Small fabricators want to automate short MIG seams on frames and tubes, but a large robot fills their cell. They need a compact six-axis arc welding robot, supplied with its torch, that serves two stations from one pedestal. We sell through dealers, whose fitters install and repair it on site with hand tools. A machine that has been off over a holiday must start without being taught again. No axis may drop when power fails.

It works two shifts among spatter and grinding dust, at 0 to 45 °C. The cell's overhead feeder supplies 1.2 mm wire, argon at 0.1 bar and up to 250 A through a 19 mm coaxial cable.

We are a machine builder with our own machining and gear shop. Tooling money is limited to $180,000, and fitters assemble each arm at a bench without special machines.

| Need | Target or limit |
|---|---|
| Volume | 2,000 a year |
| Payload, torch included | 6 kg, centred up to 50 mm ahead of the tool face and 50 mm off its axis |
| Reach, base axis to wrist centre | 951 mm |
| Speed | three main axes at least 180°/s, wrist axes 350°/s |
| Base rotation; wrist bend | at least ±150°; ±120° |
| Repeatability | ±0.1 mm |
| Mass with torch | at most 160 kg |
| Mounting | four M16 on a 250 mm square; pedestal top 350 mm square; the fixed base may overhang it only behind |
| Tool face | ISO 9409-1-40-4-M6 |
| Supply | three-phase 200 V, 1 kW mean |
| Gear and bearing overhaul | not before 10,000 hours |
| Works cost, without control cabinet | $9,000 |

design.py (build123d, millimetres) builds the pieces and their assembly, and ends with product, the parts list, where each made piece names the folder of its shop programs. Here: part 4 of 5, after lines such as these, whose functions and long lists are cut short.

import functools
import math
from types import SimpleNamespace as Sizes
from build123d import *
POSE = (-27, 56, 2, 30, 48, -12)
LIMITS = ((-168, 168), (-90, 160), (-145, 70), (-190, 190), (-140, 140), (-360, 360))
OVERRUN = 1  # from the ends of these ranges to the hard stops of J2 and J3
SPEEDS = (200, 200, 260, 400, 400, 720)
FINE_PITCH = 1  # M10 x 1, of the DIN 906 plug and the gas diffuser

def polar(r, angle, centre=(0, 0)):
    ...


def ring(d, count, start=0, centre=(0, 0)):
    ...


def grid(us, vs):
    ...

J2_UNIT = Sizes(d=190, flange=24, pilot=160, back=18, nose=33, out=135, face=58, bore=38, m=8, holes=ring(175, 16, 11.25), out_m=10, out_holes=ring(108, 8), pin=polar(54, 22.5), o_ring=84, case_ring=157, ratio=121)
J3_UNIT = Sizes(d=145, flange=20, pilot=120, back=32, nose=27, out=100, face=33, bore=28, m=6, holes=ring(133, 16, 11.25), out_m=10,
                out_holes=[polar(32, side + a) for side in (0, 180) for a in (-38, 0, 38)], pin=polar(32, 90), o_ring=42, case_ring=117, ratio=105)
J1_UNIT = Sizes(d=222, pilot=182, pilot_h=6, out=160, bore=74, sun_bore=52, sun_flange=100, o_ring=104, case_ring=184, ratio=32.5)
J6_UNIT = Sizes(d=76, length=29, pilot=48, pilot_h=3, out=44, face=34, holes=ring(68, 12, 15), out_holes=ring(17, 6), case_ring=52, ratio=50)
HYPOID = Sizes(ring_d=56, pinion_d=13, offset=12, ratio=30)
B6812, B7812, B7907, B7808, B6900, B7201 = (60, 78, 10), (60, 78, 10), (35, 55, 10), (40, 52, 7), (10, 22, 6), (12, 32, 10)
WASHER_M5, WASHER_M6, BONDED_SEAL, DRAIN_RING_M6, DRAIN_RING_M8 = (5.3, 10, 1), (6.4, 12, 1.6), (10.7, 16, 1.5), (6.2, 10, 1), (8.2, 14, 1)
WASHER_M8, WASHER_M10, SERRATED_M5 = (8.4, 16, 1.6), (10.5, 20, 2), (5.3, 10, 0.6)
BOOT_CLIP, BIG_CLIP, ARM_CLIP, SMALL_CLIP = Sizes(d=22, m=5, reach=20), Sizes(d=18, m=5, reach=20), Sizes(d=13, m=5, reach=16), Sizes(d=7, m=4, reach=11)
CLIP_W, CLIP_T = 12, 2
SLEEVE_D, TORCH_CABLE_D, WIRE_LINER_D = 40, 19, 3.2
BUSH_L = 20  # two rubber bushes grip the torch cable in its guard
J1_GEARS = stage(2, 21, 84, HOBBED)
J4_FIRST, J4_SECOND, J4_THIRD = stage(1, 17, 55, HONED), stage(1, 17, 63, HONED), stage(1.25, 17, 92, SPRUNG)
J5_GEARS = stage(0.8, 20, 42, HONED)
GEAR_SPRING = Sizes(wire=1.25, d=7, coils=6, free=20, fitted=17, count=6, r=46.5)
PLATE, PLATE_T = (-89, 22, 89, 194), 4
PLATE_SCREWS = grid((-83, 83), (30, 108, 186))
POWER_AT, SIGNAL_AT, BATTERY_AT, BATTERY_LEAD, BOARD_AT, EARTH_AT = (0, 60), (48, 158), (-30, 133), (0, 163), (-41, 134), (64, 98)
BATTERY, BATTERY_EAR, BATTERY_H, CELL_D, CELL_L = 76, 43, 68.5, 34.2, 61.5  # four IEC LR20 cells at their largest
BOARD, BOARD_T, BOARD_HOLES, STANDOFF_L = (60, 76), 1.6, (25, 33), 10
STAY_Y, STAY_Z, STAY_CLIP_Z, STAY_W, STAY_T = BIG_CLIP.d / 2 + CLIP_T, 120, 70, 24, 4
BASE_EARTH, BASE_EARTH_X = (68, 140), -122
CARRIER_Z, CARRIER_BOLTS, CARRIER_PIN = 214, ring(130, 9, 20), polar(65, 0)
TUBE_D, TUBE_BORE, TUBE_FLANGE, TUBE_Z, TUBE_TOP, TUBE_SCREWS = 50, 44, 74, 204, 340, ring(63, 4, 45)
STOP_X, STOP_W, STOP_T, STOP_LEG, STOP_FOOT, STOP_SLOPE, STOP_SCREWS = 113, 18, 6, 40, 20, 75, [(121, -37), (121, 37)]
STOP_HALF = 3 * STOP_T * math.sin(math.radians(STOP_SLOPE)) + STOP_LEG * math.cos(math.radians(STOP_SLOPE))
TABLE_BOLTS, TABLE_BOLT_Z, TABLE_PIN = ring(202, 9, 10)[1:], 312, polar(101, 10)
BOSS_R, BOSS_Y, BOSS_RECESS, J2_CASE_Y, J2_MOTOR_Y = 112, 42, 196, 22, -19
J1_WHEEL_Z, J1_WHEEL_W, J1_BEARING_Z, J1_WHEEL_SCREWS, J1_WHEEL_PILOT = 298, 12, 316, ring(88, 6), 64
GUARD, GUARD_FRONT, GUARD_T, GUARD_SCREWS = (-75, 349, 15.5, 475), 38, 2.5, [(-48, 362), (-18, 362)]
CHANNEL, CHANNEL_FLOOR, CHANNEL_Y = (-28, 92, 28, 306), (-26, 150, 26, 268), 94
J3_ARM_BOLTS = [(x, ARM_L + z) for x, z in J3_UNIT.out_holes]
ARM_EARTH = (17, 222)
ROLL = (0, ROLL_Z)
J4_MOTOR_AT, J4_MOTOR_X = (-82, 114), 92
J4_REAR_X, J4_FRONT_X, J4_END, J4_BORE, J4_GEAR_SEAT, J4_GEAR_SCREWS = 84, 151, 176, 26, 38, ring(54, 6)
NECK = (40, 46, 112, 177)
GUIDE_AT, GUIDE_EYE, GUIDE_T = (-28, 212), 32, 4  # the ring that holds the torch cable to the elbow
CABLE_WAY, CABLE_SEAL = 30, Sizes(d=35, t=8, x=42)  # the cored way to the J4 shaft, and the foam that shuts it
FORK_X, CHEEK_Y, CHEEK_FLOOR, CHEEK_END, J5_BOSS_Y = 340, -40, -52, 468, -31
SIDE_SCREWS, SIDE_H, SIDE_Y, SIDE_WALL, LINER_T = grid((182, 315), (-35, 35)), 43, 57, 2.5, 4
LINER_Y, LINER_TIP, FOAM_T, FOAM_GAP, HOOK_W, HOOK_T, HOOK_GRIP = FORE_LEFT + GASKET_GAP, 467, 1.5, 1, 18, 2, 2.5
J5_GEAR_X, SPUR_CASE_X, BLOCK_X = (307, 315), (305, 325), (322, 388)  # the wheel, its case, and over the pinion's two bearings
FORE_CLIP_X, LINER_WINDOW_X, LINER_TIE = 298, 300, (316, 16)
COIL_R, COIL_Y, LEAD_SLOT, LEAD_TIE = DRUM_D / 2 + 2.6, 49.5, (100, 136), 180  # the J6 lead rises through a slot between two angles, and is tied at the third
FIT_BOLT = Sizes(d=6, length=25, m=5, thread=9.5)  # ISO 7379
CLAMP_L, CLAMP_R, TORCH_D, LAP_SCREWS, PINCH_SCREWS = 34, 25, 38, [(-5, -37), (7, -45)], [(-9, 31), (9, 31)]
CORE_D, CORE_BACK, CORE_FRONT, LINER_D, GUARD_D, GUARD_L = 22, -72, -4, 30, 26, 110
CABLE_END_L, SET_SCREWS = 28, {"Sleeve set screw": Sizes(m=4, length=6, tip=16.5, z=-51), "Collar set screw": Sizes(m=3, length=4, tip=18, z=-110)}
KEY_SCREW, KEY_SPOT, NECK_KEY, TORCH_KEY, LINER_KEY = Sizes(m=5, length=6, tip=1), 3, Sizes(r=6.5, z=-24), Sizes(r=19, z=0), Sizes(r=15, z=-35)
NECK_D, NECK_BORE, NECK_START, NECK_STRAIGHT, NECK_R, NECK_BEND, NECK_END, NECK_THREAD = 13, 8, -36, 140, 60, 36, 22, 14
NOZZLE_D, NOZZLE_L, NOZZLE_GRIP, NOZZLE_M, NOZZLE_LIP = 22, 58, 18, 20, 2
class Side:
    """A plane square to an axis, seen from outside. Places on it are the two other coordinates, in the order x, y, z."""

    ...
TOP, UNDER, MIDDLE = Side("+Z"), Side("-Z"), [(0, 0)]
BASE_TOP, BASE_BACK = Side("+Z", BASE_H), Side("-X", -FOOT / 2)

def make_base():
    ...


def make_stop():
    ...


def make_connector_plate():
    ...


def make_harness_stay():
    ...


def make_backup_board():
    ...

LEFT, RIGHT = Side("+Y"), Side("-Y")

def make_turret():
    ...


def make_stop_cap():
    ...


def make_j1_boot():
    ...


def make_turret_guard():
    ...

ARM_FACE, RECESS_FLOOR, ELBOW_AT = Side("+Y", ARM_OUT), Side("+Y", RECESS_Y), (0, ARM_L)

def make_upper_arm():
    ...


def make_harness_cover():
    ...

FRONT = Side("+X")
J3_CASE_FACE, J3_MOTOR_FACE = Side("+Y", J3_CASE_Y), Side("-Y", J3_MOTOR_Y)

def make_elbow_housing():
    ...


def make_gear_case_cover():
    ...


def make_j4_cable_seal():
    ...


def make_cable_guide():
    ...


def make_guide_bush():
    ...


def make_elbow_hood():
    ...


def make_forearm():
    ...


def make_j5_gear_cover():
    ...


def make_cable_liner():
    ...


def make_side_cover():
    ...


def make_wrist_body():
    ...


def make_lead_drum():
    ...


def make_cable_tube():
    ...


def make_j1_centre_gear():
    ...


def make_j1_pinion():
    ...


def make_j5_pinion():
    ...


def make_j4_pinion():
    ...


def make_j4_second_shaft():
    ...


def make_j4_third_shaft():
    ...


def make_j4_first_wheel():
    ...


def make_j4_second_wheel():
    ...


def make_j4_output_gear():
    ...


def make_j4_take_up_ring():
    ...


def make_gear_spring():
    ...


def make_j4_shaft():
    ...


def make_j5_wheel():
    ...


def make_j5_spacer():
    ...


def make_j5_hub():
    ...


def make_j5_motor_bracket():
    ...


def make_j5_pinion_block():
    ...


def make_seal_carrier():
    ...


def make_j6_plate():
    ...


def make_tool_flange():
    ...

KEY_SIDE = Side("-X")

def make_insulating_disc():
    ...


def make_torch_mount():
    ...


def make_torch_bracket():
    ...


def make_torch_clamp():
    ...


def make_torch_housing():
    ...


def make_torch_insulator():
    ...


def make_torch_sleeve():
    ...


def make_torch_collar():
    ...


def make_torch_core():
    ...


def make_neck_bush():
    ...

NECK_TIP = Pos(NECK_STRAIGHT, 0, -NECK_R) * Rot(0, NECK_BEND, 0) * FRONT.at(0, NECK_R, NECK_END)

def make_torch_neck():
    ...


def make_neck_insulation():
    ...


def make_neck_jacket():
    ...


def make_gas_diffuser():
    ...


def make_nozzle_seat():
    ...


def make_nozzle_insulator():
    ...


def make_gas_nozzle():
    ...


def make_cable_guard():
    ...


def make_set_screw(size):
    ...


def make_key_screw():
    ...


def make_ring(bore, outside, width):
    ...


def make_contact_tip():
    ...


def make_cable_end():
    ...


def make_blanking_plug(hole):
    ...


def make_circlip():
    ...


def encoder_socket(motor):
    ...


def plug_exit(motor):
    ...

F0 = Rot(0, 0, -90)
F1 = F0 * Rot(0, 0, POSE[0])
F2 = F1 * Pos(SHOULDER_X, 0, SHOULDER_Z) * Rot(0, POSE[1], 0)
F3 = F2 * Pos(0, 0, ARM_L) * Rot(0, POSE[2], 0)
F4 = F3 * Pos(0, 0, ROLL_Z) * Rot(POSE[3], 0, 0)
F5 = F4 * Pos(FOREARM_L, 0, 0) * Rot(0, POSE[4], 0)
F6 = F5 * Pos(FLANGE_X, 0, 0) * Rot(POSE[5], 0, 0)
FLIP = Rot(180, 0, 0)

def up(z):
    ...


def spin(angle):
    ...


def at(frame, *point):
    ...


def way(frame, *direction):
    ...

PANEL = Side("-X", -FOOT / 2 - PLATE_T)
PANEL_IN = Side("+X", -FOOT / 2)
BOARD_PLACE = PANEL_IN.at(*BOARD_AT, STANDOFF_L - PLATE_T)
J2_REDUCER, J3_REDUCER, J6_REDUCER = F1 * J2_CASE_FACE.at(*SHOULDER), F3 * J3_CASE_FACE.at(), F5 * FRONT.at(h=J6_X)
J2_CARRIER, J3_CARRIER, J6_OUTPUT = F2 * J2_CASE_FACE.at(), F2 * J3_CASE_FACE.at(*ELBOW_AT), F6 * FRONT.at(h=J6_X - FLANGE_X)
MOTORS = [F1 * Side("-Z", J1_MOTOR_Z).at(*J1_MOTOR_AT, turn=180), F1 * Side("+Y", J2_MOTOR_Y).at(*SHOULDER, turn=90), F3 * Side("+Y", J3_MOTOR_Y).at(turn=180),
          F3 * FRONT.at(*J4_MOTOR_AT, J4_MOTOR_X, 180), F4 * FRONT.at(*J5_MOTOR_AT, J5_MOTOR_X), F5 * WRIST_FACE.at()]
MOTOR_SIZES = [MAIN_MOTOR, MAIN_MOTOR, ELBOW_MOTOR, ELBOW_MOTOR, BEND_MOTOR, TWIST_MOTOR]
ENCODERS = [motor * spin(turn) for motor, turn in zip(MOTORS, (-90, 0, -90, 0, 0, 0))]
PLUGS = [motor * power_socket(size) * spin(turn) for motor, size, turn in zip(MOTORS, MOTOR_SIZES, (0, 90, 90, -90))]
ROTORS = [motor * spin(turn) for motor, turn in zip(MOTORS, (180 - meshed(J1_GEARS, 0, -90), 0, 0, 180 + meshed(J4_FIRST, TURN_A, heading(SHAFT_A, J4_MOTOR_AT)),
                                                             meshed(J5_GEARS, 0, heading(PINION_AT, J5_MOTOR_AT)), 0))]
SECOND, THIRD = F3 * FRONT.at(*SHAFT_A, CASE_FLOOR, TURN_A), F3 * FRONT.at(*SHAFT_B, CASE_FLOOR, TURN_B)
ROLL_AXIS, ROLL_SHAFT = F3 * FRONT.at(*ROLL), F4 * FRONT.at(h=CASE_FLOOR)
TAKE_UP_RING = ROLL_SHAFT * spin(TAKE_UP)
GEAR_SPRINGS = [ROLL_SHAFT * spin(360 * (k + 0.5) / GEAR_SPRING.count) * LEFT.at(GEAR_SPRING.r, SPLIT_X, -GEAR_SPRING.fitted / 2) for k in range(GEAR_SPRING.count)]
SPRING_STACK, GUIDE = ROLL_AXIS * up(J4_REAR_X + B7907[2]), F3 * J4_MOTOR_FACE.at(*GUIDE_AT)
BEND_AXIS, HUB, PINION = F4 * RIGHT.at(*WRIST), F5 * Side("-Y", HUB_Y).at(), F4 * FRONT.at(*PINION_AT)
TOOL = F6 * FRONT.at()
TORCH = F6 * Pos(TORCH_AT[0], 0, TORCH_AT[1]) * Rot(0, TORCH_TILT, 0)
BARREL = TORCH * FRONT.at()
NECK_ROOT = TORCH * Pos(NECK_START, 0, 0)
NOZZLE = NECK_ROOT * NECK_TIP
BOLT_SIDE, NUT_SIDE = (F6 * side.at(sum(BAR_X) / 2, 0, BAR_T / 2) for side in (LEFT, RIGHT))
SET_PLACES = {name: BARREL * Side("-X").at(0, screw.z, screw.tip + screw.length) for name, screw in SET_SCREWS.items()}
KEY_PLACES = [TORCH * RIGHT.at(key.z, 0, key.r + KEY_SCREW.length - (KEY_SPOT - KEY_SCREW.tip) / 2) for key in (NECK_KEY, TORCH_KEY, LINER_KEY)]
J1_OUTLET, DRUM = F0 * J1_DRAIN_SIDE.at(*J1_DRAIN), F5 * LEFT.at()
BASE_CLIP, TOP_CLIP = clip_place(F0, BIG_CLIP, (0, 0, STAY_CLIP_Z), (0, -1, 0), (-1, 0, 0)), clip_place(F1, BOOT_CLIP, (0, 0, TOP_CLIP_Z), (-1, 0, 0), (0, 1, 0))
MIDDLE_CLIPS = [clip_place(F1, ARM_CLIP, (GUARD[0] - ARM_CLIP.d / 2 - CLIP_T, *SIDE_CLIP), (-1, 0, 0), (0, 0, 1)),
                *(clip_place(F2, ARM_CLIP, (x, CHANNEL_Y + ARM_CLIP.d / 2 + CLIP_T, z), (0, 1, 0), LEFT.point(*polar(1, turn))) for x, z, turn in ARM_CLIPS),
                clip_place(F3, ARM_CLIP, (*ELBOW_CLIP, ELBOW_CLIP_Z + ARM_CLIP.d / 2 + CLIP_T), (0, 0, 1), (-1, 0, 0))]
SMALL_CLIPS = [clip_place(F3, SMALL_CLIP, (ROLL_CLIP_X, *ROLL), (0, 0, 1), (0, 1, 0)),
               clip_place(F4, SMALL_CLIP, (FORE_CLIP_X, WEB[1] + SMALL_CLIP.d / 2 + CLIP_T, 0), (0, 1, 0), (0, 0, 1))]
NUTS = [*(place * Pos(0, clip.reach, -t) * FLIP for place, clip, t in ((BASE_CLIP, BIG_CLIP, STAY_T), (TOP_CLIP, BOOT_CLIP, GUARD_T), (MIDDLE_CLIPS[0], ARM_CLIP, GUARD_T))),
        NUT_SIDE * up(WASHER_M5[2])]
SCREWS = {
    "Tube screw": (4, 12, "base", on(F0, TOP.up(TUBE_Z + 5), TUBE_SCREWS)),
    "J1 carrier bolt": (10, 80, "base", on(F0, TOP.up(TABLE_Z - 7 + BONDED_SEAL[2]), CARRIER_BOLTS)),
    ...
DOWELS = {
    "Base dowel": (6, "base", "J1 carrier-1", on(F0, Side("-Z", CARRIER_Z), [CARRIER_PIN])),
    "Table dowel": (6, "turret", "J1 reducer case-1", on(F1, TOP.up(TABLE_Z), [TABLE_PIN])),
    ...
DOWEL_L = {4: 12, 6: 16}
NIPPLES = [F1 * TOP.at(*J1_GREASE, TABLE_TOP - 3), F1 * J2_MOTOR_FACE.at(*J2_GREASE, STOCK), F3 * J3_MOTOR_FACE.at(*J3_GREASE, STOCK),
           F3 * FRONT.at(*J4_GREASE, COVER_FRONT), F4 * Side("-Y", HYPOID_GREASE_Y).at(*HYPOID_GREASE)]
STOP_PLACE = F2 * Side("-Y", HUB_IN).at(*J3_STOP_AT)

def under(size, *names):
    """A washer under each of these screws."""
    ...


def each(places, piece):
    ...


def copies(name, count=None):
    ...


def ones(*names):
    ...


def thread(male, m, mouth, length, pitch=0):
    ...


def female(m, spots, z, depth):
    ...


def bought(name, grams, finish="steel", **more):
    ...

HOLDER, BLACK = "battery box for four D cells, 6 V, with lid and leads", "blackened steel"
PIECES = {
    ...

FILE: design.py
    "J1 drain screw": bought("taper screw plug DIN 906 M10 x 1, coated with thread sealant", 3, BLACK, threads=[thread(True, 10, up(0), 8, FINE_PITCH)]),
    "Key screw": bought("cone point set screw ISO 4027 M5 x 6", 0.5, BLACK, threads=[thread(True, KEY_SCREW.m, up(0), 4)]),
    "Key plug": bought("ribbed silicone blanking plug for a 7 mm hole", 0.3, "black rubber", material="silicone"),
    "Circlip": bought("circlip DIN 471, 24 x 1.2", 2, BLACK, flexible=True),
    "Neck insulation": bought("silicone-coated glass fibre sleeving, 13 x 0.5, 250 C", 6, "white plastic", material="fabric"),
    "Grommet": bought("rubber grommet for a 52 mm hole in 4 mm sheet", 2.5, "black rubber", material="rubber NBR"),
    "Fit bolt": bought("shoulder screw ISO 7379, 6 x 25", 9, "zinc steel", threads=[thread(True, FIT_BOLT.m, up(-FIT_BOLT.length), FIT_BOLT.thread)]),
    "Lock nut": {"bought": "ISO7040 M5"}, "Nut washer": {"bought": "ISO7089 M5"}, "Bolt washer": {"bought": "ISO7089 M6"},
    **{name: {"bought": f"ISO4026 M{screw.m}x{screw.length}"} for name, screw in SET_SCREWS.items()},
    "Cable end": bought("crimped brass end of the coaxial torch cable, M12", 45, "brass", threads=[thread(True, 12, up(15), 15)]),
    "Key": bought("parallel key DIN 6885 A 4 x 4 x 10", 1), "J1 washer": bought("large washer ISO 7094, 6.6 x 22 x 2", 5), "J5 washer": bought("thick hardened washer, 4.3 x 12 x 2", 2),
    "Grease nipple": bought("grease nipple DIN 71412 A M6", 3, "zinc steel", threads=[thread(True, 6, up(0), 4)]),
    "Contact tip": bought("MIG contact tip M6 x 28 for 1.2 mm wire", 9, "copper", threads=[thread(True, 6, up(0), 8)]),
    "Strain relief bush": bought("rubber strain relief bush for a 19 mm cable", 2, "black rubber", material="rubber NBR"),
    "Blanking plug": bought("ribbed rubber blanking plug for a 12 mm hole", 1, "black rubber", material="rubber NBR"),
    "J6 bore plug": bought("ribbed rubber blanking plug for a 7 mm hole", 0.3, "black rubber", material="rubber NBR"),
    **{name: bought(f"cushioned cable clip DIN 3016, {clip.d} mm", clip.d, "zinc steel") for name, clip in (("Boot clip", BOOT_CLIP), ("Large clip", BIG_CLIP), ("Middle clip", ARM_CLIP), ("Small clip", SMALL_CLIP))},
    "Power inlet": bought("heavy-duty bulkhead connector, size 16 B, 40 crimp contacts 500 V 16 A and leading earth", 260, "grey paint"),
    "Signal inlet": bought("M23 flange connector, screened, 19 solder contacts", 45),
    "Battery box": bought(HOLDER, 110, "black plastic", threads=female(4, MIDDLE, CELL_L + 3, 12)),
    "Battery lid": bought(HOLDER, 25, "black plastic"), "Cell": bought("alkaline cell LR20 (D), 1.5 V", 140),
    "Disc washer": {"bought": "ISO7089 M6"}, "Standoff": {"bought": f"STANDOFF M3x{STANDOFF_L}"},
    **{name: {"bought": f"ISO4762 M{m}x{length}", "finish": "zinc steel" if name in ("Mount screw", "J6 plate screw") else BLACK} for name, (m, length, _, _) in SCREWS.items()},
    **{name: {"bought": f"ISO2338 {d}x{DOWEL_L[d]}"} for name, (d, _, _, _) in DOWELS.items()},
}
PIECES["Neck jacket"]["set"] = True  # it takes its bend in the conductor's bender
PIECES["Torch neck"]["threads"] = [thread(False, 10, NECK_TIP, NECK_THREAD, FINE_PITCH)]

PIECES["Gas diffuser"]["threads"] = [thread(True, 10, up(-2), 10, FINE_PITCH)]
PIECES["Nozzle seat"]["threads"] = [thread(True, NOZZLE_M, up(0), NOZZLE_GRIP - 2.5)]
PIECES["Gas nozzle"]["threads"] = female(NOZZLE_M, MIDDLE, -NOZZLE_GRIP, -NOZZLE_GRIP - NOZZLE_LIP - 2)

# ---- Bodies, joints and drives
MOTOR_COPIES = [("Main", 1), ("Main", 2), ("Elbow", 1), ("Elbow", 2), ("J5", 1), ("J6", 1)]


def motor(axis, *parts):
    prefix, number = MOTOR_COPIES[axis - 1]
    return [f"{prefix} {part}-{number}" for part in parts or ("stator", "rotor", "brake", "encoder")]


def rings(number, copy):
    return [f"Bearing {number} inner-{copy}", f"Bearing {number} outer-{copy}"]


STILL, SEALED = ("stator", "brake", "encoder"), ("stator", "brake", "encoder", "plug", "motor O ring")
BONDED = copies("Bonded washer", len(CARRIER_BOLTS + TABLE_BOLTS))
CARRIER_WASHERS, TABLE_WASHERS = BONDED[:len(CARRIER_BOLTS)], BONDED[len(CARRIER_BOLTS):]
ARM_WASHERS, SERRATED = copies("Arm washer", len(J2_UNIT.out_holes + J3_ARM_BOLTS)), copies("Serrated washer", 3 + len(PLATE_SCREWS))
BODIES = {
    "base": ones("Base", "J1 carrier"),
    "turret": ones("Turret", "Turret guard", "J1 reducer case", "J2 reducer case", "J1 seal", "Bearing 6812 outer-1", "J1 boot", "Boot clip", "Middle clip-1", "Grease nipple-1", "Grease nipple-2")
    + ones("J1 case O ring", "J2 case O ring", "Dog spacer", "Stop cap", "Lock nut-2", "Lock nut-3") + TABLE_WASHERS
    + copies("J1 main bearing", 2) + copies("J2 main bearing", 2) + motor(1, *SEALED) + motor(2, *SEALED),
    "upper arm": ones("Upper arm", "Harness cover", "J2 carrier", "J3 carrier", "Middle clip-2", "Middle clip-3", "J2 carrier O ring", "J3 carrier O ring", "Stop pin", "Stop buffer")
    + copies("Large drain washer", 2) + ARM_WASHERS + SERRATED[:1],
    "elbow": ones("Elbow housing", "Gear case cover", "Elbow hood", "J3 reducer case", "J4 rear seal", "J4 front seal", "Bearing 7812 outer", "Bearing 7907 outer", "Middle clip-4",
                  "Small clip-1", "Grease nipple-3", "Grease nipple-4", "Gear case gasket", "J3 case O ring", "Cable guide", "Guide bush", "Circlip", "J4 cable seal")
    + copies("Small drain washer", 3) + copies("J3 main bearing", 2) + copies("Bearing 6900 outer", 4) + motor(3, *SEALED) + motor(4, *SEALED),
    "forearm": ones("Forearm", "J4 shaft", "J4 output gear", "J5 gear cover", "Cable liner", "Side cover", "J5 motor bracket", "J5 pinion block", "J5 seal", "Bearing 7812 inner",
                    "Bearing 7907 inner", "J4 shim", "Grommet", "Small clip-2", "Grease nipple-5", "Small drain washer-4", "J4 take up ring", "Pinion seal", "J5 motor O ring")
    + ones("Liner gasket", "Side gasket", "Seal carrier", "Bulkhead O ring") + copies("Disc spring", 2) + copies("Gear spring", GEAR_SPRING.count)
    + copies("Bearing 7201 outer", 2) + copies("Bearing 7808 outer", 2) + copies("Blanking plug", 4) + copies("Root washer", 4) + motor(5, *STILL),
    "wrist": ones("Wrist body", "J5 hub", "Hypoid ring", "J6 plate", "Circular spline", "J6 crossed roller", "J5 face seal", "Lead drum", "J6 case O ring", "J6 motor O ring")
    + copies("J5 shim", 2) + copies("Bearing 7808 inner", 2) + motor(6, *STILL),
    "tool": ones("Tool flange", "Flexspline", "Insulating disc", "Torch mount", "Torch bracket", "Torch clamp", "Torch sleeve", "Torch housing", "Torch collar", "Torch core",
                 "Cable guard", "Torch neck", "Gas diffuser", "Nozzle insulator", "Gas nozzle", "Contact tip", "Cable end", "J6 bore plug", "Fit bolt", "Bolt washer", "Nut washer", "Lock nut-4", *SET_SCREWS)
    + ones("Neck insulation", "Neck jacket", "Neck bush", "Neck O ring", "Nozzle seat", "Key plug", "Torch insulator") + copies("Key screw", 3) + copies("Strain relief bush", 2) + copies("Disc washer", 4),
    "J1 centre": ones("J1 sun gear", "J1 centre gear", "Bearing 6812 inner-1"),
    "J1 rotor": motor(1, "rotor") + ones("J1 pinion", "J1 washer"),
    "J2 rotor": motor(2, "rotor") + ones("J2 input gear"),
    "J3 rotor": motor(3, "rotor") + ones("J3 input gear"),
    "J4 third": ones("J4 third shaft", "J4 second wheel", "Key-2", "Bearing 6900 inner-3", "Bearing 6900 inner-4"),
    "J4 second": ones("J4 second shaft", "J4 first wheel", "Key-1", "Bearing 6900 inner-1", "Bearing 6900 inner-2"),
    "J4 rotor": motor(4, "rotor") + ones("J4 pinion"),
    "J5 pinion": ones("Hypoid pinion", "J5 spacer", "J5 wheel", "J5 washer-2", "Pinion shim") + copies("Bearing 7201 inner", 2),
    "J5 rotor": motor(5, "rotor") + ones("J5 pinion", "J5 washer-1"),
    "J6 rotor": motor(6, "rotor") + ones("Wave generator"),
}
for fastener, body in [(name, row[2]) for name, row in SCREWS.items()] + [(name, row[1]) for name, row in DOWELS.items()]:
    BODIES[body] += copies(fastener)


def hinge(name, base, moves, frame, **more):
    return {"name": name, "type": "hinge", "on": base, "moves": moves, "at": at(frame), "axis": way(frame), **more}


LINKS = list(BODIES)[:7]
AXES = [F1 * up(250), J2_REDUCER, J3_REDUCER, ROLL_AXIS * up(J4_FRONT_X), F5 * LEFT.at(h=CHEEK_Y), J6_REDUCER * up(23)]
# The controller keeps these ranges, and keeps the links and the torch off one another. The hard stops of J1, J2 and J3 lie just beyond them.
JOINTS = [hinge(f"J{k + 1}", LINKS[k], LINKS[k + 1], AXES[k], range=[end - POSE[k] for end in LIMITS[k]]) for k in range(6)]
JOINTS += [hinge(name, base, name, frame) for name, base, frame in (
    ("J1 centre", "turret", F1 * up(J1_BEARING_Z)), ("J1 rotor", "turret", MOTORS[0] * FLIP), ("J2 rotor", "turret", MOTORS[1]), ("J3 rotor", "elbow", MOTORS[2]),
    ("J4 third", "elbow", THIRD), ("J4 second", "elbow", SECOND), ("J4 rotor", "elbow", MOTORS[3]),
    ("J5 pinion", "forearm", PINION * up(BLOCK_X[0])), ("J5 rotor", "forearm", MOTORS[4]), ("J6 rotor", "wrist", MOTORS[5]))]
STOPS = [{"joint": f"J{k + 1}", "at": end + math.copysign(OVERRUN, end) - POSE[k], "between": ones(*pair)}
         for k, pair in ((1, ("Stop cap", "Upper arm")), (2, ("Stop buffer", "Elbow housing"))) for end in LIMITS[k]]


def couple(follows, drive, ratio, follower, driver, **more):
    return {"follows": follows, "drive": drive, "ratio": ratio, "between": ones(follower, driver), **more}


COUPLES = [
    couple("J1 centre", "J1", J1_UNIT.ratio, "J1 sun gear", "J1 carrier", unit=True), couple("J1 rotor", "J1 centre", -J1_GEARS.ratio, "J1 pinion", "J1 centre gear"),
    couple("J2 rotor", "J2", J2_UNIT.ratio, "J2 input gear", "J2 carrier", unit=True), couple("J3 rotor", "J3", -J3_UNIT.ratio, "J3 input gear", "J3 carrier", unit=True),
    couple("J4 third", "J4", -J4_THIRD.ratio, "J4 third shaft", "J4 output gear"), couple("J4 second", "J4 third", -J4_SECOND.ratio, "J4 second shaft", "J4 second wheel"),
    couple("J4 rotor", "J4 second", -J4_FIRST.ratio, "J4 pinion", "J4 first wheel"),
    couple("J5 pinion", "J5", HYPOID.ratio, "Hypoid pinion", "Hypoid ring", unit=True), couple("J5 rotor", "J5 pinion", -J5_GEARS.ratio, "J5 pinion", "J5 wheel"),
    couple("J6 rotor", "J6", -J6_UNIT.ratio, "Wave generator", "Flexspline", unit=True),
]
# Rated and peak torque: the lesser of what gears and bearings bear, and motor x ratio (130, 121, 105, 65, 63, 50) x efficiency
TORQUES = ((410, 1200), (387, 1029), (134, 400), (45, 75), (17, 34), (11, 33))
DRIVES = [{"joint": f"J{k + 1}", "by": motor(k + 1, "stator", "rotor"), "rated": rated, "peak": peak, "speed": SPEEDS[k], "brake": True} for k, (rated, peak) in enumerate(TORQUES)]

# One ring of each bearing is pressed. The other slides, or, on the J4 shaft, is a close push fit
PRESSED = [
    ("Bearing 6812 inner-1", "J1 centre gear"), ("Bearing 7812 outer", "Gear case cover"), ("Bearing 7907 outer", "Elbow housing"),
    ("Bearing 6900 outer-1", "Elbow housing"), ("Bearing 6900 outer-3", "Elbow housing"), ("Bearing 6900 inner-2", "J4 second shaft"), ("Bearing 6900 inner-4", "J4 third shaft"),
    ("Bearing 7201 outer-1", "J5 pinion block"), ("Bearing 7201 outer-2", "J5 pinion block"), ("Bearing 7808 outer-1", "Forearm"), ("Bearing 7808 outer-2", "Forearm"),
    ("Stop pin", "Upper arm"), ("Stop buffer", "Stop pin"), ("J1 boot", "Turret"), ("J4 cable seal", "Elbow housing"), ("Seal carrier", "J5 pinion block"), ("Pinion seal", "Seal carrier"),
    ("J1 seal", "Turret"), ("J4 rear seal", "Elbow housing"), ("J4 front seal", "Gear case cover"), ("J5 seal", "Forearm"), ("J5 face seal", "Wrist body"),
    ("J4 first wheel", "J4 second shaft"), ("J4 second wheel", "J4 third shaft"),
    ("Torch core", "Torch insulator"), ("Cable guard", "Torch housing"),
    ("Neck bush", "Torch insulator"), ("Key plug", "Torch sleeve"), ("J6 bore plug", "Flexspline"), *((bush, "Cable guard") for bush in copies("Strain relief bush", 2)),
    *((plug, "Forearm") for plug in copies("Blanking plug", 4)), *((post, "Connector plate") for post in copies("Standoff", 4)),
    *((pin, row[2]) for name, row in DOWELS.items() for pin in copies(name)),
]
JOINS = [[*ones(*pair), "press"] for pair in PRESSED] + [["Grommet-1", "Cable liner-1", "snap"], ["Circlip-1", "Guide bush-1", "snap"]]
JOINS += [[*ones(*pair), "clamp"] for pair in (("Torch bracket", "Torch mount"), ("Torch clamp", "Torch sleeve"), ("Boot clip", "J1 boot"))]
JOINS += [[*ones(*pair), "glue"] for pair in (("Stop cap", "Turret"), ("Torch insulator", "Torch sleeve"), ("Side gasket", "Cable liner"))]
JOINS.append(["Nozzle seat-1", "Neck jacket-1", "solder"])  # silver-brazed with a flame


# ---- Order of assembly
def put(names, frame, travel):
    """A step that comes in along the frame's z; a negative travel comes from the other side."""
    names = [names] if isinstance(names, str) else names
    return {"put": [name if name[0] == "@" else ones(name)[0] for name in names], "from": way(frame, 0, 0, math.copysign(1, travel)), "travel": abs(travel)}


def drive(name, travel=120):
    return put(copies(name), (SCREWS.get(name) or DOWELS[name])[3][0], travel)


def group(name, first, *steps):
    return {"group": name, "steps": [{"put": ones(first) if isinstance(first, str) else first}, *steps]}


def reducer(axis, frame):
    parts = ones(f"{axis} reducer case", f"{axis} carrier", f"{axis} input gear") + copies(f"{axis} main bearing", 2)
    return group(f"{axis} reducer", parts, drive(f"{axis} dowel"), put(f"{axis} case O ring", frame, -60))


BACK, SIDEWAYS = F0 * PANEL.at(), F4 * LEFT.at()
# The reducers take their dowels on the bench, with the anvil under the case or carrier itself, so that no force passes the main bearings
# The input gears of J2 and J3 are listed with their reducers; they are screwed to their motors on the bench, and go in and out with them
ORDER = [
    {"put": ["Base-1"]}, put("Cable tube", F0, 60), drive("Tube screw", 170), put(["Tube O ring", "J1 carrier O ring", "J1 port O ring"], F0, 160),
    group("J1 reducer", ones("J1 reducer case", "J1 carrier", "J1 sun gear") + copies("J1 main bearing", 2), drive("Base dowel"), drive("Table dowel")),
    put("@J1 reducer", F0, 160), put(CARRIER_WASHERS, F0, 120), drive("J1 carrier bolt", 170),
    put("J1 stop", F0, 150), drive("Stop screw", 150), put("J1 drain screw", J1_OUTLET, 30),
    put("J1 centre gear", F0, 80), drive("Centre gear screw"), put(rings(6812, 1), F0, 60), put("J1 case O ring", F0, 80),
    group("turret", "Turret", put("J1 seal", F0, -80), put("Dog spacer", F0, -30), drive("Stop dog"),
          put("Grease nipple-1", NIPPLES[0], 260), put("Grease nipple-2", NIPPLES[1], 180)),
    put("@turret", F0, 120), put(TABLE_WASHERS, F0, 280), drive("Table bolt", 320),
    reducer("J2", J2_REDUCER), put("@J2 reducer", J2_REDUCER, 260), drive("J2 case bolt", 240), put("Stop cap", J2_REDUCER, 140),
    group("J2 motor", motor(2), put("Main motor O ring-2", MOTORS[1], 60)), put("@J2 motor", MOTORS[1], -260), drive("J2 motor screw", 240), drive("J2 draw screw", 240),
    group("J1 motor", motor(1), put("Main motor O ring-1", MOTORS[0], 60), put("J1 pinion", MOTORS[0], 60), put("J1 washer", MOTORS[0], 20), drive("J1 draw screw")),
    put("@J1 motor", F0, 300), drive("J1 motor screw", 260),
    put("J1 boot", F0, 240), put("Turret guard", F0, 240), drive("Guard screw", 200),
    put("J2 carrier O ring", J2_CARRIER, 160), group("upper arm", "Upper arm", put("Stop pin", STOP_PLACE, 50), put("Stop buffer", STOP_PLACE, 40)),
    put("@upper arm", J2_CARRIER, 160), put(ARM_WASHERS[:len(J2_UNIT.out_holes)], J2_CARRIER, 120), drive("J2 arm bolt", 180), drive("J2 sunk bolt", 180),
    # The take-up ring is laid on the slack springs, wound on by one tooth, and pinned until the third shaft is in mesh
    group("split gear", "J4 output gear", put(copies("Gear spring", GEAR_SPRING.count), ROLL_SHAFT, 20), put("J4 take up ring", ROLL_SHAFT, 20)),
    group("roll shaft", "J4 shaft", put("@split gear", ROLL_SHAFT, -70), drive("Output gear screw"), put("J4 shim", ROLL_SHAFT, -40),
          put("Disc spring-2", ROLL_SHAFT, -40), put("Disc spring-1", ROLL_SHAFT, -40), drive("Root dowel")),
    group("third shaft", "J4 third shaft", put("Key-2", THIRD * FRONT.at(), 20), put("J4 second wheel", THIRD, 50), put(rings(6900, 4), THIRD, 20)),
    group("second shaft", "J4 second shaft", put("Key-1", SECOND * FRONT.at(), 20), put("J4 first wheel", SECOND, 40), put(rings(6900, 2), SECOND, 20)),
    group("case cover", "Gear case cover", put("J4 front seal", ROLL_AXIS, -40), put(rings(7812, 1), ROLL_AXIS, -40), put("Grease nipple-4", NIPPLES[3], 30),
          put(copies("Small drain washer", 3), ROLL_AXIS, 30), drive("J4 drain screw")),
    reducer("J3", J3_REDUCER), group("guide", "Cable guide", put("Guide bush", GUIDE, -20), put("Circlip", GUIDE, 20)),
    group("J3 motor", motor(3), put("Elbow motor O ring-1", MOTORS[2], 40)),
    group("J4 motor", motor(4), put("Elbow motor O ring-2", MOTORS[3], 40), put("J4 pinion", MOTORS[3], 40), drive("J4 draw screw")),
    group("elbow", "Elbow housing", put("J4 rear seal", ROLL_AXIS, 100), put(rings(7907, 1), ROLL_AXIS, 100), put(rings(6900, 1), ROLL_AXIS, 70), put(rings(6900, 3), ROLL_AXIS, 70),
          put("@roll shaft", ROLL_AXIS, 100), put("@third shaft", ROLL_AXIS, 100), put("@second shaft", ROLL_AXIS, 100),
          drive("Case dowel"), put("Gear case gasket", ROLL_AXIS, 60),
          put("@case cover", ROLL_AXIS, 60), drive("Case cover screw"), put("@J4 motor", ROLL_AXIS, -250), drive("J4 motor screw", 200),
          put("@guide", GUIDE, 200), drive("Guide screw", 200), put("@J3 reducer", J3_REDUCER, 100), drive("J3 case bolt"),
          put("Grease nipple-3", NIPPLES[2], 160), put("@J3 motor", MOTORS[2], -180), drive("J3 motor screw", 200), drive("J3 draw screw"),
          put("J3 carrier O ring", J3_CARRIER, 30)),
    put("@elbow", J3_CARRIER, -340), put(ARM_WASHERS[len(J2_UNIT.out_holes):], J3_CARRIER, 120), drive("J3 arm bolt", 170),
    put(copies("Large drain washer", 2), J3_CARRIER, 120), drive("Arm drain screw"),
    group("forearm", "Forearm", put(rings(7808, 1), SIDEWAYS, 100), put(rings(7808, 2), SIDEWAYS, -40), put("J5 shim-1", SIDEWAYS, 100), put("J5 seal", SIDEWAYS, 100),
          put("J5 hub", SIDEWAYS, 120), put("J5 shim-2", SIDEWAYS, -40), drive("Block dowel"), drive("Gear cover dowel")),
    put("@forearm", ROLL_AXIS, 200),
    *({"put": [copy], "path": [way(F4, 45, 0, 0), way(F4, 0, 200, 0)]} for copy in copies("Root washer", 4) + copies("Root screw")),
    put(copies("Blanking plug", 4), ROLL_AXIS, 160),
    put("Wrist body", SIDEWAYS, 200), put("Hypoid ring", SIDEWAYS, -200), drive("Hub screw", 200),
    group("J5 motor", motor(5), put("J5 pinion", MOTORS[4], 40), put("J5 washer-1", MOTORS[4], 30), drive("J5 draw screw")),
    group("seal", "Seal carrier", put("Pinion seal", PINION, 20), put("Bulkhead O ring", PINION, 20)),
    group("J5 drive", "J5 pinion block", put(rings(7201, 2), PINION, 20), put("J5 spacer", PINION, -90), put(rings(7201, 1), PINION, -40), put("Pinion shim", PINION, 20),
          put("Hypoid pinion", PINION, 90), put("J5 wheel", PINION, -40), put("J5 washer-2", PINION, -20), drive("J5 wheel screw"), put("@seal", PINION, 40),
          drive("Bracket dowel"), put("J5 motor bracket", PINION, -30), drive("Bracket screw"), put("J5 motor O ring", PINION, -20), put("@J5 motor", PINION, -50), drive("J5 motor screw")),
    put("@J5 drive", SIDEWAYS, -200), drive("Block screw", 200), put("J5 gear cover", SIDEWAYS, -200), drive("Gear cover screw", 200),
    put(["Grease nipple-5", "Small drain washer-4"], SIDEWAYS, -200), drive("J5 drain screw", 200),
    group("J6 motor", motor(6), put("J6 motor O ring", MOTORS[5], 40)), group("flange", "Tool flange", drive("Tool dowel")),
    group("J6 drive", "J6 plate", put("@J6 motor", MOTORS[5], -40), drive("J6 motor screw"), put("J6 case O ring", J6_REDUCER, 30),
          put(["Circular spline", "Flexspline", "Wave generator", "J6 crossed roller"], J6_REDUCER, 40),
          drive("J6 case screw"), drive("J6 draw screw"), put("J6 bore plug", TOOL, 20), put("@flange", TOOL, 20), drive("Flange screw")),
    drive("Wrist dowel"), put("@J6 drive", TOOL, 140), drive("J6 plate screw"), put(["J5 face seal", "Lead drum"], SIDEWAYS, 200), drive("Drum screw", 200),
    group("panel", "Connector plate", put(copies("Standoff", 4), BACK, 20), put("Backup board", BACK, -20), drive("Board screw"), put("Harness stay", BACK, -40), drive("Stay screw", 180),
          put("Power inlet", BACK, 30), drive("Power inlet screw"), put("Signal inlet", BACK, 50), drive("Signal inlet screw"), put("Battery box", BACK, 50), drive("Battery box screw"),
          put(SERRATED[1], BACK, -180), drive("Earth screw", 180), put("Large clip-1", BASE_CLIP, 120), drive("Base clip screw"), put("Lock nut-1", NUTS[0], 100)),
    # The arm harness is made up on the panel and drawn up through the J1 tube; its clips are closed round it, and the panel is screwed on last
    put(SERRATED[2], BACK, 60), drive("Base earth screw"), put("@panel", BACK, 260), *(put(motor(k + 1, "plug"), PLUGS[k], 14) for k in range(4)),
    put("Boot clip", TOP_CLIP * Rot(0, 90, 0), 120), drive("Top clip screw", 30), {"put": ["Lock nut-2"], "path": [way(F1, 9, 0, 0), way(F1, 0, 0, 150)]},
    put("Middle clip-1", MIDDLE_CLIPS[0], 40), drive("Side clip screw"), put("Lock nut-3", NUTS[2], 30),
    put(["Middle clip-2", "Middle clip-3", SERRATED[0]], J2_CARRIER, 130), drive("Arm clip screw", 140), drive("Arm earth screw", 140),
    put("Middle clip-4", F3, 130), drive("Elbow clip screw", 130), put("Small clip-1", F3, 120), drive("Roll clip screw"),
    {"put": ["J4 cable seal-1"], "path": [way(F3, NECK[0] - 1.5 - CABLE_SEAL.t - CABLE_SEAL.x, 0, 0), way(F3, 0, 0, 120)]},
    put("Small clip-2", SIDEWAYS, 60), drive("Forearm clip screw"), put("Liner gasket", SIDEWAYS, 200),
    group("liner", "Cable liner", put("Grommet", SIDEWAYS, 20), put("Side gasket", SIDEWAYS, 20)), put("@liner", SIDEWAYS, 200),
    put(SERRATED[3:], BACK, 90), drive("Plate screw"),
    {"put": ["Side cover-1"], "path": [way(F4, HOOK_GRIP + 0.5, 0, 0), way(F4, 0, 200, 0)]}, drive("Side cover screw", 200), put("Harness cover", J2_CARRIER, 120), drive("Harness cover screw"),
    {"put": ["Elbow hood-1"], "path": [way(F3, 0, 8, 0), way(F3, -60, 0, 140)]}, drive("Hood screw", 180),
    put(copies("Cell", 4), BACK, 90), put("Battery lid", BACK, 30), drive("Battery lid screw"),
    put("Insulating disc", TOOL, 60), put(copies("Disc washer", 4), TOOL, 60), drive("Disc screw"), drive("Mount dowel"), put("Torch mount", TOOL, 60), drive("Mount screw"),
    group("core", "Torch insulator", put("Torch core", BARREL, 100), put("Neck O ring", BARREL, 70), put("Neck bush", BARREL, 30)),
    group("handle", "Torch housing", put("Torch collar", BARREL, -30), put("Collar set screw", SET_PLACES["Collar set screw"], 20), put("Cable guard", BARREL, -40),
          put("Strain relief bush-1", BARREL, -120), put("Strain relief bush-2", BARREL, -30)),
    # The seat is brazed to the straight jacket. Sleeving and jacket go onto the conductor while it too is straight, and all three are then bent as one
    group("jacket", "Neck jacket", put("Nozzle seat", NOZZLE, 30)),
    group("neck", "Torch neck", {"put": ["Neck insulation-1"], "along": "Torch neck-1"}, {"put": ["@jacket"], "along": "Neck insulation-1"},
          put("Nozzle insulator", NOZZLE, 30), put("Gas diffuser", NOZZLE, 30), put("Contact tip", NOZZLE, 30), put("Gas nozzle", NOZZLE, 70)),
    group("torch", "Torch sleeve", put("@core", BARREL, 100), put("Key screw-3", KEY_PLACES[2], 20), put("Cable end", BARREL, -30), put("@handle", BARREL, -60),
          put("Sleeve set screw", SET_PLACES["Sleeve set screw"], 20), put("Torch clamp", BARREL, 50), put("Key screw-2", KEY_PLACES[1], 20), drive("Pinch screw"),
          put("@neck", BARREL, 70), put("Key screw-1", KEY_PLACES[0], 30), put("Key plug", KEY_PLACES[0], 20), drive("Lap dowel"), put("Torch bracket", F6 * LEFT.at(), 40), drive("Lap screw")),
    put("@torch", TOOL, 32), put("Bolt washer", BOLT_SIDE, 60), put("Fit bolt", BOLT_SIDE, 90), put("Nut washer", NUT_SIDE, 60), put("Lock nut-4", NUT_SIDE, 60),
    drive("Jaw screw"),
]


# ---- Wiring
# The controller is a cabinet of its own; its two cables plug into the base.
#   Power inlet:  3 x 200 V from the six-axis amplifier (J1, J2 5.3 A; J3 2.9 A; J5, J6 1 A; up to three times that at peak), and 90 V DC, 0.25 A from the brake output
#                 to each spring-set brake. The amplifier limits each axis to the current of its peak torque: J4, whose motor is J3's, to 1.4 A and 2.2 A at peak.
#                 Each motor and the upper arm has an earth core; the inlet's leading earth goes to the panel and to the base casting. Breaker and fuses are in the cabinet.
#   Signal inlet: 5 V, 0.6 A and one RS-485 pair for each encoder, through the backup board to the axis card; a sense line watches the battery.
#                 Each data pair is twisted and screened from the board to its plug; the drains are earthed through the board's standoffs.
#                 J4 twists the leads of J5 and J6 by 640 degrees a metre, more than a six-core cable bears: theirs are a thin pair and three loose supply wires.
#   Battery:      6 V through a fuse and a diode to the encoders' turn counters.
#   The stop buttons on cabinet and pendant drop the amplifier's contactors and the brake output, so that all six brakes close.
AXIS_NUMBERS = range(1, 7)
SIGNAL_NETS = ["+5V", "+5V", "GND", "GND", *(f"SD{n}{line}" for n in AXIS_NUMBERS for line in "AB"), "BAT_SENSE", "SCREEN"]
ENCODER_NETS = {n: ["+5V", "GND", "VB", "SCREEN", f"SD{n}A", f"SD{n}B"] for n in AXIS_NUMBERS}
ENCODER_CORES = (("red", 0.1), ("black", 0.1), ("orange", 0.01), ("grey", 0), ("blue", 0.02), ("white", 0.02))
MOTOR_AMPS = (5.3, 5.3, 2.9, 1.4, 1, 1)


def end(copy, by, place, **more):
    return {"on": copy, "by": by, "at": at(place), "out": way(place), "row": way(place, 1, 0, 0), **more}


def held(copy, place, clip):
    return {"by": copy, "at": at(place, 0, 0, clip.d / 2 + CLIP_T), "along": way(place, 1, 0, 0)}


def led(frame, *points):
    return [at(frame, *point) for point in points]


def through(*points):
    return [[body, at(frame, *place), way(frame, *along)] for body, frame, place, along in points]


def contacts(place, spots):
    return {str(k + 1): at(place, *spot, 0) for k, spot in enumerate(spots)}


def motor_wires(n, start, first_pin, to):
    phase, amps = "AWG18 flex 600 V" if MOTOR_SIZES[n - 1].plug else FINE, MOTOR_AMPS[n - 1]
    leads = [(f"U{n}", f"{phase} red", amps), (f"V{n}", f"{phase} white", amps), (f"W{n}", f"{phase} black", amps), ("PE", f"{phase} green-yellow", 0),
             (f"BK{n}+", f"{FINE} brown", 0.25), (f"BK{n}-", f"{FINE} blue", 0.25)]
    return [[net, f"{start}.{first_pin + k}", f"{to}.{k + 1}", wire, load] for k, (net, wire, load) in enumerate(leads)]


def encoder_cable(n, start, first_pin, to):
    cores = [[net, str(first_pin + k), str(k + 1), *core] for k, (net, core) in enumerate(zip(ENCODER_NETS[n], ENCODER_CORES))]
    if MOTOR_SIZES[n - 1].plug:
        return {"kind": "6xAWG28 screened robot cable, thin-wall ETFE pairs", "d": 3.3, "from": start, "to": to, "cores": cores}
    return {"kind": "3xAWG28 screened robot cable, thin-wall ETFE pair and drain", "d": 2.7, "from": start, "to": to, "cores": cores[3:]}


def supply_wires(n, start, first_pin, to):
    return [[net, f"{start}.{first_pin + k}", f"{to}.{k + 1}", f"AWG28 PTFE flex {colour}", amps] for k, (net, (colour, amps)) in enumerate(zip(ENCODER_NETS[n][:3], ENCODER_CORES))]


def motor_ends(n):
    size, place, label = MOTOR_SIZES[n - 1], MOTORS[n - 1], "lead length and axis label"
    if not size.plug:
        return {f"m{n}": end(*motor(n, "stator"), "Micro-Fit 2x3", place * size.headers[0], keyed=label),
                f"e{n}": end(*motor(n, "encoder"), "CLIK-Mate 6", place * size.headers[1], keyed=label)}
    return {f"m{n}": end(*motor(n, "brake"), f"M{size.plug - 5} 6", PLUGS[n - 1] * plug_exit(size), drawn=motor(n, "plug")[0], keyed=label, fitted_in_place=True),
            f"e{n}": end(*motor(n, "encoder"), "M12 8", ENCODERS[n - 1] * encoder_socket(size), keyed=label)}


def inline_ends(other, turn):
    return {name: {"body": "forearm", "by": by, "at": at(place), "out": way(place * turn), "row": way(place, 1, 0, 0), "mates": f"{other}.{name}"} for name, (by, place) in INLINE.items()}


def round_drum(r, angle, y=COIL_Y):
    x, z = polar(r, angle)
    return x, y, z


FINE, ON_BENCH = "AWG22 PTFE flex 600 V", {"after": "Battery box screw-1"}
POWER_BACK, SIGNAL_BACK = F0 * PANEL_IN.at(*POWER_AT, 14 - PLATE_T), F0 * PANEL_IN.at(*SIGNAL_AT, 12 - PLATE_T)
# The wrist's lead is a spare part of its own: it plugs into the arm harness under the side cover
INLINE = {"power": ("Micro-Fit 2x3", F4 * FRONT.at(28, 20, 240)), "signal": ("JST SM 6", F4 * FRONT.at(28, 8, 240))}
ENDS = {
    "inlet": end("Power inlet-1", "ferrule", POWER_BACK, pins=contacts(POWER_BACK, grid(range(-27, 28, 6), (-9, -3, 3, 9)) + grid((35,), (-6, 6))), **ON_BENCH),
    "earth": end("Earth screw-1", "ring M5", F0 * Plane(PANEL_IN.point(*EARTH_AT), (1, 0, 0), (0, -1, 0)).location, after="Earth screw-1"),
    "frame": end("Base earth screw-1", "ring M5", F0 * Plane(FRONT.point(*BASE_EARTH, BASE_EARTH_X), (-1, 0, 0), (0, 0, -1)).location, after="Base earth screw-1"),
    "bond": end("Arm earth screw-1", "ring M5", F2 * Plane(Side("+Y", CHANNEL_Y).point(*ARM_EARTH, SERRATED_M5[2]), (0, 1, 0), (0, 0, -1)).location, after="Arm earth screw-1"),
    "board": {"board": "Backup board-1", "ref": "J2", **ON_BENCH}, "wrist board": {"board": "Backup board-1", "ref": "J4", **ON_BENCH},
    **inline_ends("Wrist", FLIP), **{name: plug for n in range(1, 6) for name, plug in motor_ends(n).items()},
}
WIRES = [["PE", "inlet.41", "frame.1", "1.5 mm2 green-yellow"], ["PE", "inlet.42", "earth.1", "1.5 mm2 green-yellow"],  # 41 and 42 are the terminals of the leading earth
         ["PE", "inlet.39", "bond.1", "AWG18 flex green-yellow"], *(wire for n in AXIS_NUMBERS for wire in motor_wires(n, "inlet", 6 * n - 5, f"m{n}" if n < 6 else "power"))]
WRIST_ENCODERS = [(5, "wrist board", 1, "e5"), (6, "wrist board", 7, "signal")]
WIRES += [wire for lead in WRIST_ENCODERS for wire in supply_wires(*lead)]
ENCODER_CABLES = [encoder_cable(n, "board", 6 * n - 5, f"e{n}") for n in range(1, 5)] + [encoder_cable(*lead) for lead in WRIST_ENCODERS]
HOLDS = {
    "stay": {**held("Large clip-1", BASE_CLIP, BIG_CLIP), "after": "Large clip-1"}, "top": held("J1 boot-1", TOP_CLIP, BOOT_CLIP),
    **{name: held(f"Middle clip-{k + 1}", MIDDLE_CLIPS[k], ARM_CLIP) for k, name in enumerate(("side", "low", "high", "elbow"))},
    "roll": held("Small clip-1", SMALL_CLIPS[0], SMALL_CLIP), "fore": held("Small clip-2", SMALL_CLIPS[1], SMALL_CLIP),
    "fork": {"at": at(F4, 280, 28, -22), "along": way(F4, -1, 0, 0)},
}

# Outside the castings the motors' wires run in closed, spatter-proof sleeving, which the plugs' glands grip. In the J1 tube and its boot, and in the J4 shaft, they lie loose, so that each twists by itself.
RUNS = [
    {"via": ["inlet", 185, *led(F0, (-90, 0, 52), (-40, 0, 26), (-8, 0, 36)), "stay"], "cover": "ties"},
    ["inlet", 100, *led(F0, (-110, 20, 80)), "earth"], ["inlet", 260, *led(F0, (-60, 35, 55), (-55, 70, 70), (-112, 66, 90)), "frame"],
    {"via": ["board", 225, *led(F0, (-100, -32, 100), (-65, -20, 45), (-25, -6, 26)), "stay"], "cover": "ties"},
    {"via": ["wrist board", 245, *led(F0, (-95, -40, 115), (-62, -26, 50), (-25, -10, 28)), "stay"], "cover": "ties"},
    ["stay", 363, "top"],
    {"via": ["top", 180, *led(F1, (-22, -10, 462), (-90, -30, 456)), "m1"], "cover": "sleeve"},
    ["top", 155, *led(F1, (-15, -5, 470), (-55, -25, 480)), "e1"],
    {"via": ["top", 285, *led(F1, (10, -18, 460), (40, -31, 430), (75, -34, 375), (120, -44, 342)), "m2"], "cover": "sleeve"},
    ["top", 270, *led(F1, (10, -8, 475), (50, -50, 520), (76, -115, 525)), "e2"],
    {"via": ["top", 245, *led(F1, (-12, 0, 456), (-50, -10, 462), (-84, -28, 415), (-86, -16, 366)), "side"], "cover": "sleeve"},
    {"via": ["side", 528, *led(F1, (-72, 88, 356), (-10, 128, 356)), *led(F2, (15, 155, -32), (8, 146, 84)), "low"], "cover": "grey sleeve"},
    ["low", 52, "high"], ["low", 36, "bond"],
    {"via": ["high", 358, *led(F2, (-22, 120, 277), (-33, 143, 315)), *led(F3, (-37, 163, 5), (-40, 148, 62), (-43, 95, 93)), "elbow"], "cover": "grey sleeve"},
    {"via": ["elbow", 185, *led(F3, (-45, -12, 85), (-72, -30, 45), (-85, -60, 5)), "m3"], "cover": "sleeve"},
    ["elbow", 220, *led(F3, (-68, -30, 72), (-82, -85, 58), (-68, -135, 62)), "e3"],
    {"via": ["elbow", 235, *led(F3, (-75, -28, 100), (-100, -90, 108), (-85, -150, 112)), "m4"], "cover": "sleeve"},
    ["elbow", 76, "e4"],
    {"via": ["elbow", 165, *led(F3, (-52, -20, 102), (-66, -6, 118), (-38, 0, 116)), "roll"], "cover": "sleeve"}, ["roll", 297, "fore"],
    ["fore", 110, *led(F4, (322, 16, -11)), "fork"], ["fork", 55, *led(F4, (258, 22, -17)), "m5"], ["fork", 100, *led(F4, (225, 22, -16)), "e5"],
    ["fork", 135, *led(F4, (222, 33, -22), (203, 33, 0)), "power"], ["fork", 115, *led(F4, (226, 28, -24), (209, 28, -8)), "signal"],
]
COIL = [round_drum(COIL_R + turn / 60, LEAD_TIE + turn) for turn in range(45, 700, 45)]
HARNESSES = [
    {"name": "Arm", "after": "Elbow plug-2", "ends": ENDS, "holds": HOLDS, "runs": RUNS, "wires": WIRES, "cables": ENCODER_CABLES},
    {"name": "Wrist", "after": "@liner", "wires": motor_wires(6, "power", 1, "m6") + supply_wires(6, "signal", 1, "e6"), "cables": [encoder_cable(6, "signal", 1, "e6")],
     "ends": {**inline_ends("Arm", spin(0)), **{name: {**plug, "after": "J6 motor screw-1"} for name, plug in motor_ends(6).items()}},
     "holds": {"liner": {"tie": "Cable liner-1", "at": at(F4, LINER_TIE[0], COIL_Y - 1, LINER_TIE[1]), "along": way(F4, 1, 0, 0)},
               "drum": {"tie": "Lead drum-1", "at": at(F5, *round_drum(COIL_R, LEAD_TIE)), "along": way(F5, *round_drum(1, LEAD_TIE + 90, 0))},
               "slot": {"at": at(F5, *round_drum(COIL_R, LEAD_SLOT[0] + 10, 25)), "along": way(F5, -0.2, 1, 0), "body": "wrist"}},
     "runs": [["m6", 38, "slot"], ["e6", 46, "slot"], ["slot", 38, "drum"], {"via": ["drum", 415, *led(F5, *COIL), "liner"], "cover": "braid"}, ["liner", 75, "power"], ["liner", 70, "signal"]]},
    {"name": "Signal", "after": "Battery box screw-1",
     "ends": {"inlet": end("Signal inlet-1", "solder", SIGNAL_BACK, pins=contacts(SIGNAL_BACK, ring(13, 12) + ring(6.5, 6) + MIDDLE)), "board": {"board": "Backup board-1", "ref": "J1"}},
     "runs": [{"via": ["inlet", 130, *led(F0, (-105, 30, 157), (-105, -18, 152)), "board"], "cover": "twisted"}],
     "wires": [[net, f"inlet.{k + 1}", f"board.{k + 1}", "AWG24 PTFE " + {"+5V": "red", "GND": "black"}.get(net, ("blue", "white")[k % 2]), 0.3 if k < 4 else 0.02] for k, net in enumerate(SIGNAL_NETS)]},
    {"name": "Battery", "after": "Battery box screw-1",
     "ends": {"box": end("Battery box-1", "lead", F0 * PANEL_IN.at(*BATTERY_LEAD, 1), pitch=2), "board": {"board": "Backup board-1", "ref": "J3"}},
     "runs": [{"via": ["box", 100, *led(F0, (-120, -4, 167), (-108, -28, 172)), "board"], "cover": "twisted"}],
     "wires": [["BAT", "box.1", "board.1", "AWG24 red", 0.01], ["GND", "box.2", "board.2", "AWG24 black", 0.01]]},
]
# The torch's coaxial cable brings filler wire, gas and up to 250 A from the cell's overhead feeder. It is drawn as a cord, cut off short of the feeder
TORCH_CONDUIT = through(("tool", BARREL, (0, 0, CORE_BACK - CABLE_END_L), (0, 0, -1)), ("tool", BARREL, (0, 0, -100 - GUARD_L), (0, 0, -1)), ("wrist", F5, (-76, 31, 199), (-0.95, -0.1, -0.3)),
                        ("forearm", F4, (323, 0, 154), (-1, 0, -0.2)), ("elbow", F3, (J4_MOTOR_X - GUIDE_T / 2, *GUIDE_AT), (-1, 0, -0.1)), ("turret", F1, (400, -19, 984), (-0.7, 0.1, 0.7)),
                        ("turret", F1, (322, 0, 1036), (-0.9, 0.2, 0.35)))
# The cable's liner runs on through core, neck and diffuser to the contact tip, and the gas flows round it. It is a hollow coil, drawn as a cord
WIRE_LINER = through(("tool", BARREL, (0, 0, CORE_BACK - CABLE_END_L), (0, 0, 1)), ("tool", NECK_ROOT, (NECK_STRAIGHT, 0, 0), (1, 0, 0)),
                     ("tool", NOZZLE, (0, 0, -NECK_END), (0, 0, 1)), ("tool", NOZZLE, (0, 0, 12), (0, 0, 1)))
# Loose sleeves of coated cloth keep the spatter off the harness's two outside loops; they are drawn without their folds
SHOULDER_LOOP = through(("turret", F1, (-76, 64, 357), (0.38, 0.92, -0.06)), ("turret", F1, (-6, 131, 354), (0.89, 0.45, 0.1)), ("upper arm", F2, (27, 156, -29), (0, -0.08, 1)),
                        ("upper arm", F2, (15, 144, 75), (-0.17, -0.25, 0.94)), ("upper arm", F2, (5, 127, 122), (-0.18, -0.4, 0.9)))
ELBOW_LOOP = through(("upper arm", F2, (-19, 127, 282), (-0.15, 0.53, 0.83)), ("upper arm", F2, (-26, 154, 337), (0, 0.42, 0.91)), ("upper arm", F2, (-26, 164, 375), (0, 0.06, 1)),
                     ("elbow", F3, (-29, 155, 52), (-0.06, -0.48, 0.88)), ("elbow", F3, (-31, 129, 81), (-0.08, -0.84, 0.53)), ("elbow", F3, (-34, 91, 94), (-0.07, -1, 0.15)),
                     ("elbow", F3, (-37, 58, 96), (-0.05, -1, 0)))
CABLES = [{"d": TORCH_CABLE_D, "finish": "black rubber", "through": TORCH_CONDUIT}, *({"d": SLEEVE_D, "finish": "#b4b6ba plastic", "through": loop} for loop in (SHOULDER_LOOP, ELBOW_LOOP)),
          {"d": WIRE_LINER_D, "finish": "steel", "through": WIRE_LINER}]

TAUGHT = [
    (0.4, True, -4.3, -2.1, 4.1, -1.1, -0.6, -4), (0.4, True, -8.9, -3.6, 7.1, -2.6, -0.9, -7.6), (0.4, True, -13.6, -4.6, 9, -4.5, -0.7, -10.8), (0.4, True, -18.4, -5, 9.9, -6.7, -0.2, -13.8),
    (0.4, False, -18, -26, 11, -11, 18, -5), (0.6, False, 70, -32, -10, -40, 40, 60), (0.6, False, 156.6, -22.4, 9, -5.1, 12.4, 6.7), (0.3, False, 156.6, -7.4, 8.7, -0.1, -0.7, -1.7),
    (0.4, True, 160.6, -2.1, -1.3, -8.8, 7.2, -9.2), (0.4, True, 165.3, 1.7, -8.5, -16.2, 13.2, -18.4), (0.4, True, 170.2, 3.4, -11.6, -23.1, 16.3, -28.7),
    (0.4, False, 170.2, -30, -13, -24, 45, -27), (1, False, 0, -24, 0, -5, 20, 8), (0.4, False, 0, 0, 0, 0, 0, 0),
]
SHOW = [{"move": {f"J{n}": angle for n, angle in zip(AXIS_NUMBERS, angles)}, "seconds": seconds, "steady": arc} for seconds, arc, *angles in TAUGHT]


if __name__ == "__main__":
    assembly = Compound(children=[
        F0 * make_base(),  # Base-1
        F0 * BASE_TOP.at(STOP_X, -STOP_HALF, turn=90) * make_stop(),  # J1 stop-1
        F0 * PANEL_IN.at(h=-PLATE_T) * make_connector_plate(),  # Connector plate-1
        F0 * PANEL_IN.at(0, STAY_Z) * make_harness_stay(),  # Harness stay-1
        F0 * BOARD_PLACE * make_backup_board(),  # Backup board-1
        F0 * up(TUBE_Z) * make_cable_tube(),  # Cable tube-1
        F1 * up(J1_WHEEL_Z) * make_j1_centre_gear(),  # J1 centre gear-1
        ROTORS[0] * make_j1_pinion(),  # J1 pinion-1
        F1 * make_turret(),  # Turret-1
        F1 * Side("-Y", BOSS_Y + GUARD_T).at() * make_turret_guard(),  # Turret guard-1
        F1 * make_stop_cap(),  # Stop cap-1
        F1 * make_j1_boot(),  # J1 boot-1
        F2 * make_upper_arm(),  # Upper arm-1
        F2 * ARM_FACE.at(turn=180) * make_harness_cover(),  # Harness cover-1
        F3 * make_elbow_housing(),  # Elbow housing-1
        F3 * make_gear_case_cover(),  # Gear case cover-1
        F3 * FRONT.at(*ROLL, CABLE_SEAL.x) * make_j4_cable_seal(),  # J4 cable seal-1
        F3 * J3_CASE_FACE.at(turn=180) * make_elbow_hood(),  # Elbow hood-1
        ROTORS[3] * make_j4_pinion(),  # J4 pinion-1
        SECOND * make_j4_first_wheel(),  # J4 first wheel-1
        SECOND * make_j4_second_shaft(),  # J4 second shaft-1
        THIRD * make_j4_second_wheel(),  # J4 second wheel-1
        THIRD * make_j4_third_shaft(),  # J4 third shaft-1
        ROLL_SHAFT * make_j4_output_gear(),  # J4 output gear-1
        TAKE_UP_RING * make_j4_take_up_ring(),  # J4 take up ring-1
        *each(GEAR_SPRINGS, make_gear_spring()),  # Gear spring
        ROLL_SHAFT * make_j4_shaft(),  # J4 shaft-1
        F4 * make_forearm(),  # Forearm-1
        F4 * make_j5_gear_cover(),  # J5 gear cover-1
        F4 * Side("-Y", LINER_Y + LINER_T).at() * make_cable_liner(),  # Cable liner-1
        F4 * make_side_cover(),  # Side cover-1
        F4 * make_j5_motor_bracket(),  # J5 motor bracket-1
        F4 * make_j5_pinion_block(),  # J5 pinion block-1
        ROTORS[4] * make_j5_pinion(),  # J5 pinion-1
        PINION * up(J5_GEAR_X[0]) * make_j5_wheel(),  # J5 wheel-1
        PINION * up(BLOCK_X[0] + B7201[2]) * make_j5_spacer(),  # J5 spacer-1
        PINION * make_seal_carrier(),  # Seal carrier-1
        HUB * make_j5_hub(),  # J5 hub-1
        F5 * make_wrist_body(),  # Wrist body-1
        DRUM * make_lead_drum(),  # Lead drum-1
        F5 * make_j6_plate(),  # J6 plate-1
        TOOL * make_tool_flange(),  # Tool flange-1
        TOOL * make_insulating_disc(),  # Insulating disc-1
        *under(WASHER_M6, "Disc screw"),  # Disc washer
        TOOL * make_torch_mount(),  # Torch mount-1
        F6 * make_torch_bracket(),  # Torch bracket-1
        TORCH * make_torch_clamp(),  # Torch clamp-1
        BARREL * make_torch_sleeve(),  # Torch sleeve-1
        BARREL * make_torch_housing(),  # Torch housing-1
        BARREL * make_torch_insulator(),  # Torch insulator-1
        BARREL * make_torch_collar(),  # Torch collar-1
        BARREL * make_torch_core(),  # Torch core-1
        BARREL * up(-100 - GUARD_L) * make_cable_guard(),  # Cable guard-1
        *each([BARREL * up(-100 - z) for z in (BUSH_L, GUARD_L)], make_ring(TORCH_CABLE_D - 0.4, GUARD_D - 4.8, BUSH_L)),  # Strain relief bush
        NECK_ROOT * make_torch_neck(),  # Torch neck-1
        NECK_ROOT * make_neck_insulation(),  # Neck insulation-1
        NECK_ROOT * make_neck_jacket(),  # Neck jacket-1
        BARREL * make_neck_bush(),  # Neck bush-1
        NOZZLE * make_nozzle_seat(),  # Nozzle seat-1
        *each(KEY_PLACES, make_key_screw()),  # Key screw
        F3 * FRONT.at(h=J4_MOTOR_X - GUIDE_T) * make_cable_guide(),  # Cable guide-1
        GUIDE * make_guide_bush(),  # Guide bush-1
        GUIDE * up(GUIDE_T + 0.05) * make_circlip(),  # Circlip-1
        BARREL * KEY_SIDE.at(0, NECK_KEY.z, TORCH_D / 2 + 0.5) * make_blanking_plug(7),  # Key plug-1
        NOZZLE * make_gas_diffuser(),  # Gas diffuser-1
        NOZZLE * make_nozzle_insulator(),  # Nozzle insulator-1
        NOZZLE * make_gas_nozzle(),  # Gas nozzle-1
        NOZZLE * up(20) * make_contact_tip(),  # Contact tip-1
        BARREL * up(CORE_BACK) * make_cable_end(),  # Cable end-1
        SET_PLACES["Sleeve set screw"] * make_set_screw(SET_SCREWS["Sleeve set screw"]),  # Sleeve set screw-1
